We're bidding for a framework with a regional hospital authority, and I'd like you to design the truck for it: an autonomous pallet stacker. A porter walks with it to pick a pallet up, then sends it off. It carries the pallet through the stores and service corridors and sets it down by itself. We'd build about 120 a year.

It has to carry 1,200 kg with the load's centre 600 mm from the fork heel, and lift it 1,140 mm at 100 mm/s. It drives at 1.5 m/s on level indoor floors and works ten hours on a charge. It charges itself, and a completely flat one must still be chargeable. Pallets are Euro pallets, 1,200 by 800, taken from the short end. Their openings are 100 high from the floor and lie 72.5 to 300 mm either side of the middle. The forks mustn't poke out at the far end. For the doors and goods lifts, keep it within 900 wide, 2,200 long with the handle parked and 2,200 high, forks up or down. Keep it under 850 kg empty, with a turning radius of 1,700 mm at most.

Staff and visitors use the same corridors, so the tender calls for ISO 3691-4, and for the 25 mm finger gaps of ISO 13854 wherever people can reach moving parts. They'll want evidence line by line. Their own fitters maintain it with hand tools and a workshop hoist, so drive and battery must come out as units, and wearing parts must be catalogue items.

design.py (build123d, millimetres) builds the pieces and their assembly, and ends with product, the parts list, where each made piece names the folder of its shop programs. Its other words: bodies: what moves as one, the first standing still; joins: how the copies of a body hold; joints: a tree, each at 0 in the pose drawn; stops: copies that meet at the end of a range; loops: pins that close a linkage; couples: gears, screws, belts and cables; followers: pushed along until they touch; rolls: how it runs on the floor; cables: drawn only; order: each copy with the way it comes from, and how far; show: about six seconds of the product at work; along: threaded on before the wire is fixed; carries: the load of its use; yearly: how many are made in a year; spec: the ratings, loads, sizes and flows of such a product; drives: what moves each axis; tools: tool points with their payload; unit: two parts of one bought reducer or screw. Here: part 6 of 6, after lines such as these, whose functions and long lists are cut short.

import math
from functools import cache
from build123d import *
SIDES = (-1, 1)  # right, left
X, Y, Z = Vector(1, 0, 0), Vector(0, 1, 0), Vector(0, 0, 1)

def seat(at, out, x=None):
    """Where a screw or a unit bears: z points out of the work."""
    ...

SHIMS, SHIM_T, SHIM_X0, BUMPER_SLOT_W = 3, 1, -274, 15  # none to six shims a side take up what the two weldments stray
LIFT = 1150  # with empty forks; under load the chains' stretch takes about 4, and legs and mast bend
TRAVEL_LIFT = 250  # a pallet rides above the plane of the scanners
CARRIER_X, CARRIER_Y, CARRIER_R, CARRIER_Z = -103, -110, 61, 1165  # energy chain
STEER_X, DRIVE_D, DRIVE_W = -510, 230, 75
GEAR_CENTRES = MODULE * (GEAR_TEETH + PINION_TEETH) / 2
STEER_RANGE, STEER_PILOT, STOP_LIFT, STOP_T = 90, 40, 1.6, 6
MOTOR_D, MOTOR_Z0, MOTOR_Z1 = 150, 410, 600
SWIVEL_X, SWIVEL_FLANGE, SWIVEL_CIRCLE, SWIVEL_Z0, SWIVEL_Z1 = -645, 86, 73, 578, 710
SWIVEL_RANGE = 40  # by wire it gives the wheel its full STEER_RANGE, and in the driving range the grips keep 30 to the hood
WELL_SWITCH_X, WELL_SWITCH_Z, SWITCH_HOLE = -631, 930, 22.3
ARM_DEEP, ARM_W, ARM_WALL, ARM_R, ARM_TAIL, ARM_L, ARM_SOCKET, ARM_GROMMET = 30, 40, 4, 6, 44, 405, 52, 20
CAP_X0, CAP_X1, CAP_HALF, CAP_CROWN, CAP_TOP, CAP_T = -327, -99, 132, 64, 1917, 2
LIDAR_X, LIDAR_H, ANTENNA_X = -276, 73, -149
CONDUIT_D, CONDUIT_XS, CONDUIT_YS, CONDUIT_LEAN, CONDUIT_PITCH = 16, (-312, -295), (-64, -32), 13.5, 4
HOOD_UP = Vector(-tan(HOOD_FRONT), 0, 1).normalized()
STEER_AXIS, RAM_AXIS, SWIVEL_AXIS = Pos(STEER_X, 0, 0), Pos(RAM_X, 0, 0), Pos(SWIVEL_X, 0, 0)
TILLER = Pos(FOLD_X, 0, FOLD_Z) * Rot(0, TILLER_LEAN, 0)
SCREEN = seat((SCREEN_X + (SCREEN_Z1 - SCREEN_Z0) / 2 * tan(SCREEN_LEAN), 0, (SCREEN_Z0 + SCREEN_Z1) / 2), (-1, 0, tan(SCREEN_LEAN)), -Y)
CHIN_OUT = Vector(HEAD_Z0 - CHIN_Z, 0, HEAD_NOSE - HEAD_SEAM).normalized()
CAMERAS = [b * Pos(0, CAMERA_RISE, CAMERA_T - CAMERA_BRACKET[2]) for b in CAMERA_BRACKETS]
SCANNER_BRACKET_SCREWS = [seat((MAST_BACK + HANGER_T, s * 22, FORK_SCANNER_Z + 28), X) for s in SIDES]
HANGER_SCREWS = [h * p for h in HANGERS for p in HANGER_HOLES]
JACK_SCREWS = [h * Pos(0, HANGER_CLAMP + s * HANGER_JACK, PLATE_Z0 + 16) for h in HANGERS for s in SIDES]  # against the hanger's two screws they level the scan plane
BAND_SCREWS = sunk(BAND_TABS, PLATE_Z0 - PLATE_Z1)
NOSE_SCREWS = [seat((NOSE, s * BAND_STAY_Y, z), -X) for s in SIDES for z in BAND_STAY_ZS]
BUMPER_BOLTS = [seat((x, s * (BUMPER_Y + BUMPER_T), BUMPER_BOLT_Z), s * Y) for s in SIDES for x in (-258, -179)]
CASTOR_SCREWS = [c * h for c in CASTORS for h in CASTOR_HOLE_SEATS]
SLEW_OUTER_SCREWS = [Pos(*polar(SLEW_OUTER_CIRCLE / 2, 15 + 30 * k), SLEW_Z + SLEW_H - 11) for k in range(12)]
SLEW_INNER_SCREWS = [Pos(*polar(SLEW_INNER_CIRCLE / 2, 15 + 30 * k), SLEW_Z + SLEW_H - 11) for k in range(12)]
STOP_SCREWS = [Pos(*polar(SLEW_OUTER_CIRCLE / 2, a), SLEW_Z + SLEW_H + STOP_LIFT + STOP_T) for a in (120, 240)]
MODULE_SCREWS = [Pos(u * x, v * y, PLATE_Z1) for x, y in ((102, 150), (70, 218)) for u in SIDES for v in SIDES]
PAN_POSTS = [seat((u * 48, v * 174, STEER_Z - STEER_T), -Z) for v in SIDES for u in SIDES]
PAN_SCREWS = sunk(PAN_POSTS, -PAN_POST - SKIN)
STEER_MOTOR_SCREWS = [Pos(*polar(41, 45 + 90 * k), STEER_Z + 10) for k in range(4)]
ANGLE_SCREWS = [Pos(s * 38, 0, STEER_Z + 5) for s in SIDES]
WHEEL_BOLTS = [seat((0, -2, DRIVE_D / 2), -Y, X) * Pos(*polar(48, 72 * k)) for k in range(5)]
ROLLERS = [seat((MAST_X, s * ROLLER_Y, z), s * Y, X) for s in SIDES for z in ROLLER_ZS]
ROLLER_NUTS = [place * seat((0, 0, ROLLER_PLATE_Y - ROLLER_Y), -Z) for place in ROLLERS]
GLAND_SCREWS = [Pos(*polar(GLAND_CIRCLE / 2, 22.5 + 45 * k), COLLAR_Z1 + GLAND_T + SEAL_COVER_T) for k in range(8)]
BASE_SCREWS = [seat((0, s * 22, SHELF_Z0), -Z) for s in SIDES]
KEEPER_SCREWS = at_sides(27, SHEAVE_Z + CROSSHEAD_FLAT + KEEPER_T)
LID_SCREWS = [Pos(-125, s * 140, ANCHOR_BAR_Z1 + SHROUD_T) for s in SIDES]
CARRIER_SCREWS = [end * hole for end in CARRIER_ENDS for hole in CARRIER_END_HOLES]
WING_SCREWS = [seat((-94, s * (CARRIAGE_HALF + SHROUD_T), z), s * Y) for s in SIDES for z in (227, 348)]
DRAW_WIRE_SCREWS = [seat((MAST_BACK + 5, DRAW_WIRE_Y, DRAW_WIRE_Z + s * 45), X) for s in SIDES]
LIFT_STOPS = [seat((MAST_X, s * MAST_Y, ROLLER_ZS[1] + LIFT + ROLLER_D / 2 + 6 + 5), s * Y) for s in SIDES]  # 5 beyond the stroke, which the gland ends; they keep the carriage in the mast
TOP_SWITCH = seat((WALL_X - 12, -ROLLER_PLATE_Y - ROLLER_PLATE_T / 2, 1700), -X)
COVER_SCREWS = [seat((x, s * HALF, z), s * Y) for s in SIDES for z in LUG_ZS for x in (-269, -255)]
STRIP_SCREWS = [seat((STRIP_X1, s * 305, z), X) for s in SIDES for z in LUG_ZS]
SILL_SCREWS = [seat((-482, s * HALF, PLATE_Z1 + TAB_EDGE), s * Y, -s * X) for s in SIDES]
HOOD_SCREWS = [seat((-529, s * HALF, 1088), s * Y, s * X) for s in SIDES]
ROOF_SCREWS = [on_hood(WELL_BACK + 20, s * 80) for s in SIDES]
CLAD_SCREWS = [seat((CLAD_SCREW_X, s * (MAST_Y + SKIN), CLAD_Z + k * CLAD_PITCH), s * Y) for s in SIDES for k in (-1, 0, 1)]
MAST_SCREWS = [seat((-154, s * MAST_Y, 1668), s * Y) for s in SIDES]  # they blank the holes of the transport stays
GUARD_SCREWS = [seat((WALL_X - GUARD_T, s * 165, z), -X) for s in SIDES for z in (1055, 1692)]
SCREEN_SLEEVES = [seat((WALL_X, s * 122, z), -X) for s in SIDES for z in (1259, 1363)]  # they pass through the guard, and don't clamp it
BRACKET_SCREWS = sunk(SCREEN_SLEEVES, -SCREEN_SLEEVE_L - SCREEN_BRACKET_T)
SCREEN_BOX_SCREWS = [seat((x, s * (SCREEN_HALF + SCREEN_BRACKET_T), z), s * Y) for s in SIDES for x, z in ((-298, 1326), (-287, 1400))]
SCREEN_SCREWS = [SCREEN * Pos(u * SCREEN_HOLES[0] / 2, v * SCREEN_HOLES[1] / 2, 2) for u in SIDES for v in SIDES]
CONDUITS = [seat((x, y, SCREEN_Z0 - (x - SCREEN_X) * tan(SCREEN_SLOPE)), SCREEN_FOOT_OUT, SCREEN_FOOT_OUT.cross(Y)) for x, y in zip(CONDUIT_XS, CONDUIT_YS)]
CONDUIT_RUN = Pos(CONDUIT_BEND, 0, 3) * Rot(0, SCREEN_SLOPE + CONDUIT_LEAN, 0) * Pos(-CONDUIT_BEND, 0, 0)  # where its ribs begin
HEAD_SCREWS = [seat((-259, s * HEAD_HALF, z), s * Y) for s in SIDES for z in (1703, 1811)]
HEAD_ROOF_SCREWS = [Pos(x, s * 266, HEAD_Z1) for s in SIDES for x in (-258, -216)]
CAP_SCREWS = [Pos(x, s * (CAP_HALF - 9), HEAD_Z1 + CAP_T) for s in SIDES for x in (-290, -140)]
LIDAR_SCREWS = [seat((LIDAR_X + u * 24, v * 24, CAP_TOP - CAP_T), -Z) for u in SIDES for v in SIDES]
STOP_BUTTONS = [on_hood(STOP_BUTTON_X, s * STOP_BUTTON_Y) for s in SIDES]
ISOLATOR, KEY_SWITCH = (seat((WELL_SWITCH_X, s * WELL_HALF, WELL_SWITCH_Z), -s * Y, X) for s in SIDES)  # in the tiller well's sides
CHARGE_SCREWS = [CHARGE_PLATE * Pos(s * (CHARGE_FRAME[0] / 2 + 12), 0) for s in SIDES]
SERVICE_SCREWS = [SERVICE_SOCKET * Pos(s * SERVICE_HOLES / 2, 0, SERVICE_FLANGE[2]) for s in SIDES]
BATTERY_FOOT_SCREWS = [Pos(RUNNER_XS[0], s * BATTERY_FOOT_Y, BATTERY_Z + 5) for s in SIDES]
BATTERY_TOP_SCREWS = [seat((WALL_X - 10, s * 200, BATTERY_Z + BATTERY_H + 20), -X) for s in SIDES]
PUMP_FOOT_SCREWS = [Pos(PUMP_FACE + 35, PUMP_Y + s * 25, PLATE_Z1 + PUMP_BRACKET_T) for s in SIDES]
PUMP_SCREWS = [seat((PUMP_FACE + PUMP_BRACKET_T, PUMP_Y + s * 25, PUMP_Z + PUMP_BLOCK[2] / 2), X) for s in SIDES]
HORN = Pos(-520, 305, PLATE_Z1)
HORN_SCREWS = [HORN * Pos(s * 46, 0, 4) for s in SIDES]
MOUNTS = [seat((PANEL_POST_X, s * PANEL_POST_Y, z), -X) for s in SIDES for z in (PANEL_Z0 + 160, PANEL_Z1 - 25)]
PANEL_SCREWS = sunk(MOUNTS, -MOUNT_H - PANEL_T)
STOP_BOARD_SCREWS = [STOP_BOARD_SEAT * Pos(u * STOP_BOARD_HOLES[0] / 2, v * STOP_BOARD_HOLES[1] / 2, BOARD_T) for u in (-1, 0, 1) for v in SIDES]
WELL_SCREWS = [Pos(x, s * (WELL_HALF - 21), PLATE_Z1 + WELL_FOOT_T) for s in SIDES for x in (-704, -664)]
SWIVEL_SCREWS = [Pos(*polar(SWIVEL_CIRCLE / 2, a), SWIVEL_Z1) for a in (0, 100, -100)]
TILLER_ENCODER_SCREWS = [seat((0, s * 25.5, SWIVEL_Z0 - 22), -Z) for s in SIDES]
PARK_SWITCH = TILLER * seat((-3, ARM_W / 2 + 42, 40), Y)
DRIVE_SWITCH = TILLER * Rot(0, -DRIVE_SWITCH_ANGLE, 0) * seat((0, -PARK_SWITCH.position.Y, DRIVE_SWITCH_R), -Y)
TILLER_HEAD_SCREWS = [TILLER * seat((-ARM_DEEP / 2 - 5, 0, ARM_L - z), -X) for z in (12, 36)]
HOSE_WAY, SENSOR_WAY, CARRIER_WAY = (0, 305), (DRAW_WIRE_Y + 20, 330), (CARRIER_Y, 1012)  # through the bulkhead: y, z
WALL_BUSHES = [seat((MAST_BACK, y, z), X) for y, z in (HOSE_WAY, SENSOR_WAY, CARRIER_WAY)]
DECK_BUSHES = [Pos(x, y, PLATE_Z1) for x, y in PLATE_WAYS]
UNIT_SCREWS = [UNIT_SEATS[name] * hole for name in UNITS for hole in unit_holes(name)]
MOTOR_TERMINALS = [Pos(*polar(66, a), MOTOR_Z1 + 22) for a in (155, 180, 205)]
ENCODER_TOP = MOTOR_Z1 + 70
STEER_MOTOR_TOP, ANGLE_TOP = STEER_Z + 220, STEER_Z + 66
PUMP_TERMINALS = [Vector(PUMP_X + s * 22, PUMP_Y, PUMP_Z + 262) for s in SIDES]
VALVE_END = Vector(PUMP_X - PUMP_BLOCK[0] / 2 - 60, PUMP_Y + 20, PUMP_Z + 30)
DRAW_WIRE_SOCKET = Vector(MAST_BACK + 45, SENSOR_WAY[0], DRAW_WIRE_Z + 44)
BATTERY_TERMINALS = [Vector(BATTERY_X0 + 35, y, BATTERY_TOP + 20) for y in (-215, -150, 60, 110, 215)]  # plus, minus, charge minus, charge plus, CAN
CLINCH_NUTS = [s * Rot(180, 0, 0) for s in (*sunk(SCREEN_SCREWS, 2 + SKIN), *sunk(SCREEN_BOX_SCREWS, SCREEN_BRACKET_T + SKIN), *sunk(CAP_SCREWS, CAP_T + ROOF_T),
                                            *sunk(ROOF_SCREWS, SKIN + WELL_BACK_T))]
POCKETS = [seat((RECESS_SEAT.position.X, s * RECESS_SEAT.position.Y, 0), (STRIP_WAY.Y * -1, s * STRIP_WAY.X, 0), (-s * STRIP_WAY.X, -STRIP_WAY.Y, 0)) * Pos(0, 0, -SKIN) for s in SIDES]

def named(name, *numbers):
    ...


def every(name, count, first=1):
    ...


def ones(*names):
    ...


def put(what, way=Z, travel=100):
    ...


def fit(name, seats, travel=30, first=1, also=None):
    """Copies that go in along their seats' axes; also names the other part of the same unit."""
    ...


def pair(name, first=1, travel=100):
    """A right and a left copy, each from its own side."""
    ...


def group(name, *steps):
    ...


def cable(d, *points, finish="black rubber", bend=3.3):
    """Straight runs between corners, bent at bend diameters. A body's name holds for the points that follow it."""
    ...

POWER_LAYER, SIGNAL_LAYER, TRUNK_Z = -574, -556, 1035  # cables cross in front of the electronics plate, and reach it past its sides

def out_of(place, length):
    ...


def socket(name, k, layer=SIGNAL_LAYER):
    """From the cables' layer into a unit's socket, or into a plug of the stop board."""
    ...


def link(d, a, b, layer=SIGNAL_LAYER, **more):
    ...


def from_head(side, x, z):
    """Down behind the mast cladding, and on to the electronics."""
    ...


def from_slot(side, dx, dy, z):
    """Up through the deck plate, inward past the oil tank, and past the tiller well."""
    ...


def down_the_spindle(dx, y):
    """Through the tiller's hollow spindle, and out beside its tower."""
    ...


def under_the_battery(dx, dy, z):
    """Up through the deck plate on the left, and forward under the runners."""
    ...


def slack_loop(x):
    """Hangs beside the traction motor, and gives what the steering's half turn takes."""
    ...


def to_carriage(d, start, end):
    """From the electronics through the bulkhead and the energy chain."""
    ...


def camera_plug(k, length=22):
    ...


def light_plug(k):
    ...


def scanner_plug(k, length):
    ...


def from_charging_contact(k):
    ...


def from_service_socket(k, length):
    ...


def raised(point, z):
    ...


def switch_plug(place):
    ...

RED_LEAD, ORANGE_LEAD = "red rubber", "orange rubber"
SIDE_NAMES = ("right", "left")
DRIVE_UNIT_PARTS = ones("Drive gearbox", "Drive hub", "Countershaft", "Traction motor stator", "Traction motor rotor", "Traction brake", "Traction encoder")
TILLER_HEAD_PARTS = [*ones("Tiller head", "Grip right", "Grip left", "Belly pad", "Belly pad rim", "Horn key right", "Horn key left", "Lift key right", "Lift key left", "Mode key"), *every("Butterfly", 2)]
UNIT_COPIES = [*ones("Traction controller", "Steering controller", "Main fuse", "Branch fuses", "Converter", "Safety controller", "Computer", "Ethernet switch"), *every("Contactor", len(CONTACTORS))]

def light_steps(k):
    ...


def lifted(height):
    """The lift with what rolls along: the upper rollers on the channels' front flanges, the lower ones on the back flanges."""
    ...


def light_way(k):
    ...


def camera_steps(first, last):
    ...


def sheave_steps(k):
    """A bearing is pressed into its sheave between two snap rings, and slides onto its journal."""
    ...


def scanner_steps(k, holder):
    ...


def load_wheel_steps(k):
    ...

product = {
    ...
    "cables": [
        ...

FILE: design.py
        cable(10, *raised(PUMP_TERMINALS[0], 905), (POWER_LAYER, -230, 905), *socket("pump", 0, POWER_LAYER), finish=RED_LEAD),
        cable(10, *raised(PUMP_TERMINALS[1], 925), (POWER_LAYER, -215, 925), *socket("traction", 1, POWER_LAYER)),
        *(cable(10, "steering", *raised((STEER_AXIS * terminal).position, 680), "frame", *slack_loop(-535 - 13 * k), (POWER_LAYER, -170 - 20 * k, 700), *socket("traction", 2 + k, POWER_LAYER), finish=ORANGE_LEAD)
          for k, terminal in enumerate(MOTOR_TERMINALS)),
        cable(5, "steering", *raised((STEER_X - 45, 0, MOTOR_Z1 + 45), 672), "frame", *slack_loop(-522), (SIGNAL_LAYER, -215, 680), *socket("traction", 6)),  # brake
        cable(6, "steering", *raised((STEER_X, 0, ENCODER_TOP + 6), 700), "frame", (SIGNAL_LAYER, -30, 700), (SIGNAL_LAYER, -215, 690), *socket("traction", 6)),
        cable(6, "steering", *raised((STEER_X, 0, ENCODER_TOP + 6), 700), "frame", (SIGNAL_LAYER, 30, 700), (SIGNAL_LAYER, 104, 720), *socket("safety", 6)),
        cable(8, *raised((STEER_X, GEAR_CENTRES, STEER_MOTOR_TOP), 660), (SIGNAL_LAYER, GEAR_CENTRES, 700), *socket("steering", 0), finish=ORANGE_LEAD),
        cable(5, *raised((STEER_X, -GEAR_CENTRES, ANGLE_TOP), 640), (SIGNAL_LAYER, -GEAR_CENTRES, 690), *socket("steering", 1)),
        cable(5, VALVE_END, VALVE_END - X * 25, VALVE_END + Vector(-25, 90, 0), (SIGNAL_LAYER, -200, 720), *socket("traction", 5)),
        cable(9, *from_charging_contact(0), (-610, 318, 690), *socket("charge", 0, POWER_LAYER), finish=RED_LEAD),
        cable(9, *socket("charge", 2, POWER_LAYER)[::-1], (POWER_LAYER, 300, 1020), (-420, 300, 1020), *raised(BATTERY_TERMINALS[3], 1020)[::-1], finish=RED_LEAD),
        cable(9, *from_charging_contact(1), (-596, -205, 860), (-520, -240, 1060), (-390, -240, 1060), *raised(BATTERY_TERMINALS[2], 1060)[::-1]),
        *(cable(9, *from_service_socket(k, 40), Vector(-480, 0, 1105) + Y * terminal.Y, *raised(terminal, 1105)[::-1], finish=finish)
          for k, (terminal, finish) in enumerate(((BATTERY_TERMINALS[3], RED_LEAD), (BATTERY_TERMINALS[2], "black rubber")))),
        cable(4, *from_service_socket(2, 20), *socket("safety", 2)),

        *(cable(5, *switch_plug(KEY_SWITCH), (SIGNAL_LAYER, 181, WELL_SWITCH_Z), *socket(*to), finish=RED_LEAD) for to in (("fuse", 1), ("converter", 2))),
        *(link(5, ("converter", 2), to, finish=RED_LEAD) for to in (("traction", 5), ("steering", 2))),  # key inputs
        link(5, ("traction", 1), ("converter", 2)),
        *(link(5, ("converter", k), to) for k, to in ((0, ("board", "supply")), (0, ("safety", 5)), (1, ("computer", 9)), (1, ("switch", 5)))),
        *(link(5, ("safety", k), to) for k, channel in ((4, "A"), (7, "B")) for to in (("board", f"channel {channel}"), (f"main {channel}", 1))),  # coils and mirror contacts
        *(link(5, ("safety", 8), to) for to in (("board", "feedback"), ("traction", 5), ("steering", 2))),  # relays' read-back, and STO
        *(link(5, a, b) for a, b in ((("board", "drives"), ("traction", 5)), (("traction", 5), ("pump", 1)), (("safety", 0), ("charge", 1)), (("steering", 1), ("safety", 6)), (("safety", 9), ("board", "signals")),
                                     (("traction", 5), ("steering", 2)), (("steering", 2), ("computer", 0)), (("computer", 1), ("switch", 3)), (("safety", 3), ("switch", 4)))),
        cable(5, *raised(BATTERY_TERMINALS[4], 1092), (SIGNAL_LAYER, 215, 1092), *socket("computer", 0)),
        *(cable(5, *switch_plug(place), (SIGNAL_LAYER, s * 240, 1060), *socket("safety", 2)) for s, place in zip(SIDES, STOP_BUTTONS)),
        cable(4, *raised((HORN * Pos(0, 0, 42)).position, 660), (SIGNAL_LAYER, 280, 720), *socket("safety", 0)),
        cable(5, *raised(DRAW_WIRE_SOCKET, SENSOR_WAY[1]), (-285, *SENSOR_WAY), *under_the_battery(-5, -5, SENSOR_WAY[1]), *socket("safety", 6)),
        cable(5, "tiller fold", TILLER * Pos(-5, 0, ARM_L), TILLER * Pos(-5, 0, 62), TILLER * Pos(38, 0, 62), "tiller swivel", TILLER * Pos(38, 0, 115), TILLER * Pos(74, 0, 115), TILLER * Pos(74, 0, 10),
              *down_the_spindle(0, -1.9), *socket("steering", 2)),  # its loop behind the arm is the slack for the fold
        cable(4, *out_of(seat((SWIVEL_X + 15, 26, SWIVEL_Z0 - 11), (15, 26, 0)), 25), (-612, 80, SWIVEL_Z0 - 11), (-600, 130, SWIVEL_Z0 - 11), (SIGNAL_LAYER, 114, 690), *socket("steering", 2)),  # tiller encoder
        *(cable(3, "tiller swivel", *out_of(place * Pos(0, 0, 6), 12), (SWIVEL_X + 24, s * 80, 830), (SWIVEL_X + 24, s * 12, 805), *down_the_spindle(s * 1.6, 2.2), *socket("safety", 0))
          for s, place in zip(SIDES, (DRIVE_SWITCH, PARK_SWITCH))),

        *(cable(6, *scanner_plug(k, 40), *from_slot(s, 0, 9, 305), *socket("safety", 1)) for k, s in enumerate(SIDES)),
        *(cable(5, *camera_plug(k, 60), *from_slot(s, 11, 2, 290), *socket("computer", 2 + k)) for k, s in enumerate(SIDES)),
        cable(5, CAMERAS[2] * Pos(-26, 0, -7), CAMERAS[2] * Pos(-40, 0, -10), CAMERAS[2] * Pos(-150, 0, -10), *from_slot(1, -11, 0, 280), *socket("computer", 4)),
        cable(6, *scanner_plug(2, 52), (-274, 0, HOSE_WAY[1] - 13), *under_the_battery(6, 6, HOSE_WAY[1] - 13), *socket("safety", 1)),
        to_carriage(5, socket("computer", 5)[::-1], [(-124, CARRIER_Y, 476), *camera_plug(4, 30)[::-1]]),
        cable(7, *raised((LIDAR_X, 0, CAP_TOP - 10), 1815), (LIDAR_X, 200, 1815), *from_head(1, -228, 1815), *socket("switch", 0)),
        cable(5, *raised((LIDAR_X, 0, CAP_TOP - 10), 1800), (LIDAR_X, 200, 1800), *from_head(1, -220.5, 1800), *socket("converter", 1)),
        cable(5, *raised((ANTENNA_X, 0, CAP_TOP - 16), 1880), (-262, 0, 1880), (-262, 0, 1830), (-262, 200, 1830), *from_head(1, -214, 1830), *socket("computer", 6)),
        cable(5, *camera_plug(3), (-270, -200, 1790), *from_head(-1, -228, 1790), *socket("computer", 7)),
        cable(4, *out_of(TOP_SWITCH * Pos(0, 0, 6), 16), (-285, -230, 1778), *from_head(-1, -214, 1778), *socket("safety", 2)),
        *(cable(4, *light_plug(k), (SIGNAL_LAYER, s * 240, 1000), *socket("board", f"light {k + 1}")) for k, s in enumerate(SIDES)),
        *(cable(4, *light_plug(k), *from_head(s, -202, 1800), *socket("board", f"light {k + 1}")) for k, s in enumerate(SIDES, 2)),
        *(cable(5, SCREEN * Pos(-y, -50, -28), place * Pos(0, 0, -38), place * Pos(0, 0, 6.5), place * CONDUIT_RUN * Pos(0, 0, 150), (-330, y, 1060), (-380, y, 1100), (SIGNAL_LAYER, y, 1100), *socket(*to))
          for place, y, to in zip(CONDUITS, CONDUIT_YS, (("switch", 1), ("converter", 1)))),
    ],
    "order": [  # all screws in metal go in with medium thread lock; each weldment is coated before anything is fitted to it
        # chassis weldment
        put("Bulkhead-1"),
        *(step for k in (1, 2) for step in (group(f"leg {k}", put(f"Leg core-{k}"), pair("Leg bar", 2 * k - 1)), put(f"@leg {k}", X))),
        put(every("Mast channel", 2), X), put(every("Shelf gusset", 2), X), put(ones("Cylinder shelf", "Cylinder stay"), X), put(ones("Top tie", "Screen bar"), -X), put("Chain trough-1", X),
        put("Head cheek right-1", -Y), put("Head cheek left-1", Y), put(every("Castor plate", 2), -X), put("Web right-1", -Y), put("Web left-1", Y), put("Deck plate-1", -X, 150),
        put(every("Corner back", 2), X), put("Corner post right-1", -Y), put("Corner post left-1", Y), put(named("Cover lug", 1, 2), -Y), put(named("Cover lug", 3, 4), Y),
        put([*every("Screw tab", 2), *every("Battery rail", 2), *every("Panel post", 2)]), put(every("Battery runner", 2)), put(every("Band stay", 2), -Z),
        *fit("Cable bush", WALL_BUSHES + DECK_BUSHES, 20),
        # wheels
        *load_wheel_steps(1), *load_wheel_steps(2), put(every("Axle set screw", 4), Z, 40),
        *(put([f"Castor {part}-{k}" for part in ("top", "fork", "wheel")], -Z, 120) for k in (1, 2)), *fit("Castor screw", CASTOR_SCREWS),
        # drive and steering, built on the bench
        group("drive wheel", put(ones("Drive wheel rim", "Drive wheel tyre"))),
        group("drive", put(DRIVE_UNIT_PARTS), put("@drive wheel", -Y, 150), fit("Wheel bolt", WHEEL_BOLTS, 70), put("Ring gear-1", Z, 350), put("Gear spacer-1", Z, 330)),
        group("steering motor", put(ones("Steering motor", "Steering shaft")), put("Pinion key-1", X, 20)),
        group("angle encoder", put(ones("Angle encoder", "Angle encoder shaft")), put("Encoder key-1", X, 20)),
        group("drive module", put("Steering plate-1"), put(every("Module dowel", 2), Z, 30), put(ones("Slewing bearing outer ring", "Slewing bearing inner ring")), fit("Outer ring screw", SLEW_OUTER_SCREWS, 50),
              put("@steering motor"), fit("Steering motor screw", STEER_MOTOR_SCREWS), put("Steering pinion-1", -Z, 40), put("Pinion washer-1", -Z, 20), put("Pinion screw-1", -Z, 20),
              put("@angle encoder"), fit("Sensor screw", ANGLE_SCREWS, 20), put("Encoder pinion-1", -Z, 50), put("Encoder washer-1", -Z, 20), put("Encoder screw-1", -Z, 20),
              put("@drive", -Z, 400), fit("Inner ring screw", SLEW_INNER_SCREWS, 300), put("Stop post-1", Z, 30), put(every("Stop washer", 2), Z, 20), put("Steering stop-1", Z, 300), fit("Stop screw", STOP_SCREWS),
              fit("Pan standoff", PAN_POSTS, 20), pair("Gear pan", travel=260), fit("Pan screw", PAN_SCREWS, 20)),
        {"put": ["@drive module"], "path": [(0, 0, -228), (-64, 0, 0), (0, 0, -480)]}, *fit("Module screw", MODULE_SCREWS, 40),
        put("Horn-1"), put("Height encoder-1", X), *fit("Sensor screw", DRAW_WIRE_SCREWS + HORN_SCREWS, 20, 3),
        scanner_steps(3, "Scanner bracket-1"), put("@scanner 3", X), *fit("Bracket screw", SCANNER_BRACKET_SCREWS, 20),
        # cylinder, carriage and chains
        group("piston", put("Piston rod-1"), put("Piston guide-1", -Z, 40), put("Piston-1", -Z, 40), put("Piston screw-1", -Z, 50)),
        group("gland", put("Gland-1"), put("Gland O-ring-1", -Z, 40), put("Rod seal-1", Z, 30)),
        group("seal cover", put("Seal cover-1"), put("Wiper-1", Z, 20)),
        group("cylinder", put("Cylinder tube-1"), put("Cylinder base-1", -Z), put("Cylinder collar-1"), put("@piston", Z, 700), put("@gland", Z, 170), put("@seal cover", Z, 110), fit("Gland screw", GLAND_SCREWS, 50),
              put(ones("Bleed seal ring", "Bleed seal lip"), Y, 20), put("Bleed valve-1", Y, 20), put("Hose burst valve-1", -Z, 30)),
        put("@cylinder", Z, 700), *fit("Cylinder screw", BASE_SCREWS, 40), put("Hose fitting-1", -Z, 20),
        *(group(f"fork {k}", put(f"Fork-{k}"), put(f"Fork taper-{k}", X), put(named("Fork stiffener", 2 * k - 1, 2 * k), -Z), put(f"Fork nose-{k}", X)) for k in (1, 2)),
        group("carriage", put("Carriage plate-1"), put(every("Root plate", 2), -X), put(every("Roller plate", 2), -X), put("Anchor bar-1"), put("@fork 1", X), put("@fork 2", X), pair("Carriage post"),
              put([*every("Root gusset", 2), *every("Root rib", 2)], X), put("Heel bar-1", X), fit("Roller stub", ROLLERS, 50, 1, "Mast roller"), fit("Roller nut", ROLLER_NUTS, 20), put("Wire eye-1", -Z, 20)),
        put("@carriage", Z, 1800), *fit("Lift stop screw", LIFT_STOPS, 40),
        group("crosshead", put("Crosshead-1"), sheave_steps(1), sheave_steps(2)),
        put(every("Anchor lock nut", 8, 5), Z, 20), put(every("Chain anchor", 4), Z, 100), put(every("Anchor nut", 4), -Z, 45), put(every("Anchor lock nut", 4), -Z, 30),
        put("@crosshead"), put("Crosshead screw-1", Z, 80), put("Chain keeper-1"), *fit("Keeper screw", KEEPER_SCREWS, 20), put("Proximity switch-1", -X, 50), put("Switch nut-1", -X),
        put(every("Energy chain end", 2), X, 40), *fit("Energy chain screw", CARRIER_SCREWS),
        group("carriage cover", put("Carriage cover-1"), put("Carriage lid-1"), put("Carriage wing right-1", -Y), put("Carriage wing left-1", Y), put("Camera bracket-5", -X), camera_steps(5, 5)),
        {"put": ["@carriage cover"], "path": [(0, 0, 2.5), (150, 0, 0)]}, *fit("Carriage screw", WING_SCREWS + LID_SCREWS, 20),
        # bumper, scanners and band
        group("bumper", put("Bumper skirt-1"), put("Bumper deck-1"), put("Bumper rim-1", -Z), put(every("Bumper bracket", 2))), put("@bumper", -X, 600),
        *(put(named("Bumper shim", k, k + SHIMS), Z, 60) for k in range(1, SHIMS + 1)), *fit("Bumper washer", BUMPER_BOLTS, 60), *fit("Bumper bolt", BUMPER_BOLTS, 60),
        *(step for k in (1, 2) for step in (scanner_steps(k, f"Scanner hanger-{k}"), put(f"@scanner {k}", -X))),
        *fit("Plate screw", HANGER_SCREWS, 30, 5), *fit("Jack screw", JACK_SCREWS),
        group("band", put("Band-1"), put(every("Screw tab", 6, 3)), put("Camera bracket-1", Y), put("Camera bracket-2", -Y), put("Camera bracket-3", X), camera_steps(1, 3),
              put("Camera plug-1", X, 15), put(["Charging block-1", *every("Charging contact", 2)], X, 40), fit("Charging screw", CHARGE_SCREWS, 20)),
        put("@band", -X, 600), *fit("Plate screw", BAND_SCREWS), *fit("Band screw", NOSE_SCREWS, 20),
        # battery, hydraulics and electronics
        put("Battery-1", Y, 700), *fit("Battery screw", BATTERY_FOOT_SCREWS + BATTERY_TOP_SCREWS),
        group("power pack", put(ones("Pump and valve block", "Pump motor", "Oil tank")), put("Hose adaptor-1", X, 30), put("Pump bracket-1", X), fit("Pump screw", PUMP_SCREWS), put("Hose fitting-2", X, 20)),
        put("@power pack"), *fit("Pump screw", PUMP_FOOT_SCREWS, 30, 3), *fit("Rubber mount", MOUNTS),
        group("electronics", put("Electronics plate-1"), put(UNIT_COPIES, -X), fit("Unit screw", UNIT_SCREWS, 20), fit("Board standoff", STOP_BOARD_SCREWS, 20), put("Stop board-1", -X, 40), fit("Board screw", STOP_BOARD_SCREWS, 20)),
        put("@electronics", Z, 450), *fit("Mount screw", PANEL_SCREWS, 20),
        # tiller
        group("well", put("Well side-1"), put(ones("Well shelf", "Well foot"), Y), put("Well back-1", Y), put("Well side-2", Y), put("Well foot-2", -X),
              fit("Clinch nut", CLINCH_NUTS[12:14], 10, 13), put(every("Swivel stop", 2), Z, 30), put("Service socket-1", -X, 40), fit("Socket screw", SERVICE_SCREWS, 20),
              put("Key switch-1", -Y, 60), put("Panel nut-3", Y, 50), put("Battery isolator-1", -Y, 50), put("Panel nut-4", Y, 40)),
        put("@well", -X, 200), *fit("Well screw", WELL_SCREWS),
        group("yoke", put("Yoke base-1"), put("Tiller spindle-1", -Z), put(every("Yoke cheek", 2)), put("Fold stop-1"), put(ones("Plunger", "Plunger ball"), Z, 40), put("Spindle bush-1", Z, 20)),
        group("arm", put("Tiller arm-1"), put("Tiller hub-1", Y), put(every("Gas spring lug", 2), -X), pair("Fold bush", travel=30), put("Arm grommet-1", Plane(TILLER).x_dir, 20)),
        group("tiller", put("Swivel housing-1"), put(ones("Tiller bearing outer ring", "Tiller bearing inner ring"), -Z, 30), put(ones("Top bearing outer ring", "Top bearing inner ring"), Z, 30)),
        put("@tiller", Z, 140), *fit("Swivel screw", SWIVEL_SCREWS),
        group("tiller top", put("@yoke"), put("Tiller buffer-1", X), put("Buffer pin-1", Y, 80), put("@arm", -X), put("Fold pin-1", Y, 80), put(ones("Gas spring tube", "Gas spring rod"), -X), put(every("Eye spacer", 2), -X),
              put("Yoke pin-1", Y, 80), put("Lug pin-1", Y, 40), put([*ones("Fold pin circlip", "Buffer pin circlip"), *every("Pin circlip", 2)], -Y, 20),
              put("Proximity switch-2", Y, 50), put("Switch nut-2", Y, 50), put("Proximity switch-3", -Y, 50), put("Switch nut-3", -Y, 50)),
        put("@tiller top", Z, 170), put("Spindle circlip-1", -Z, 40), put(ones("Tiller encoder", "Tiller encoder hub"), -Z, 40), *fit("Tiller encoder screw", TILLER_ENCODER_SCREWS, 40),
        put("Hub set screw-1", -X),
        # covers and screen
        *pair("Mast cladding"), *fit("Panel screw", CLAD_SCREWS, 20, 5), *fit("Panel screw", MAST_SCREWS, 20, 15),
        *(step for k, (s, side) in enumerate(zip(SIDES, SIDE_NAMES), 1) for step in (
            group(f"strip {side}", put(f"Side strip {side}-1"), put(f"Strip pocket-{k}", -Plane(POCKETS[k - 1]).z_dir, 40)), put(f"@strip {side}", Vector(1, s, 0).normalized()))),
        *fit("Panel screw", STRIP_SCREWS, 20),
        put("Mast guard-1", Z, 700), *fit("Guard washer", GUARD_SCREWS, 20), *fit("Guard screw", GUARD_SCREWS, 25),
        group("main cover", put("Main cover-1"), put(every("Hood tab", 2))), put("@main cover", -X, 550), *fit("Cover screw", COVER_SCREWS, 20), *fit("Panel screw", SILL_SCREWS, 20, 11),
        *fit("Screen sleeve", SCREEN_SLEEVES, 20), put("Screen bracket-1", -X), *fit("Screen bracket screw", BRACKET_SCREWS, 25),
        group("screen", put("Screen box-1"), fit("Clinch nut", CLINCH_NUTS[:8], 10), put("Screen back-1", X), put(ones("Touchscreen", "Touchscreen glass"), Plane(SCREEN).z_dir), fit("Screen screw", SCREEN_SCREWS, 20),
              fit("Conduit", CONDUITS, 15)),
        put("@screen", -X), *fit("Screen screw", SCREEN_BOX_SCREWS, 20, 5),
        *(light_steps(k) for k in range(1, 5)),
        group("hood", put("Hood roof-1"), put(ones("Hood skirt right", "Hood skirt left"), -Z), *(put(f"@light {k}", light_way(k), 60) for k in (1, 2)),
              fit("Emergency stop body", STOP_BUTTONS, 60, 1, "Emergency stop head"), put(every("Panel nut", 2), -HOOD_UP, 50)),
        {"put": ["@hood"], "path": [(0, 0, 58), (-45, 0, 0), (0, 0, 15), (-505, 0, 0)]}, *fit("Panel screw", HOOD_SCREWS, 20, 13), *fit("Roof screw", ROOF_SCREWS, 20),
        put(TILLER_HEAD_PARTS, Plane(TILLER).z_dir), *fit("Tiller head screw", TILLER_HEAD_SCREWS),
        # head
        group("sensor cap", put("Sensor cap-1"), put(ones("Lidar", "Lidar cap")), fit("Lidar screw", LIDAR_SCREWS, 20), put("Antenna-1"), put("Antenna nut-1", -Z, 20)),
        group("head", put("Head chin-1"), put("Camera bracket-4", -CHIN_OUT), put("Head nose-1"), put("Head roof-1"), fit("Clinch nut", CLINCH_NUTS[8:12], 10, 9), camera_steps(4, 4), put("@sensor cap"), fit("Screen screw", CAP_SCREWS, 20, 9)),
        put("@head", -X, 300), *fit("Head screw", HEAD_ROOF_SCREWS, 20, 5),
        group("head front", put("Head front-1"), *(put(f"@light {k}", light_way(k), 60) for k in (3, 4))), put("@head front", X, 220), *fit("Head screw", HEAD_SCREWS, 20),
    ],
    "show": [
        {"move": {"tiller fold": 60, "traction": 300}, "seconds": 1.2},
        {"move": {"tiller swivel": SWIVEL_RANGE / 2, "steering": STEER_RANGE / 2, **lifted(TRAVEL_LIFT)}, "seconds": 0.8},
        {"move": {"tiller swivel": 0, "steering": 0}, "seconds": 0.6},
        {"move": {"tiller fold": 0, "traction": 0}, "seconds": 1},
        {"light": True, "move": lifted(LIFT), "seconds": 1.8},
        {"move": {**lifted(0), "steering": -STEER_RANGE}, "seconds": 1.6},
    ],
}
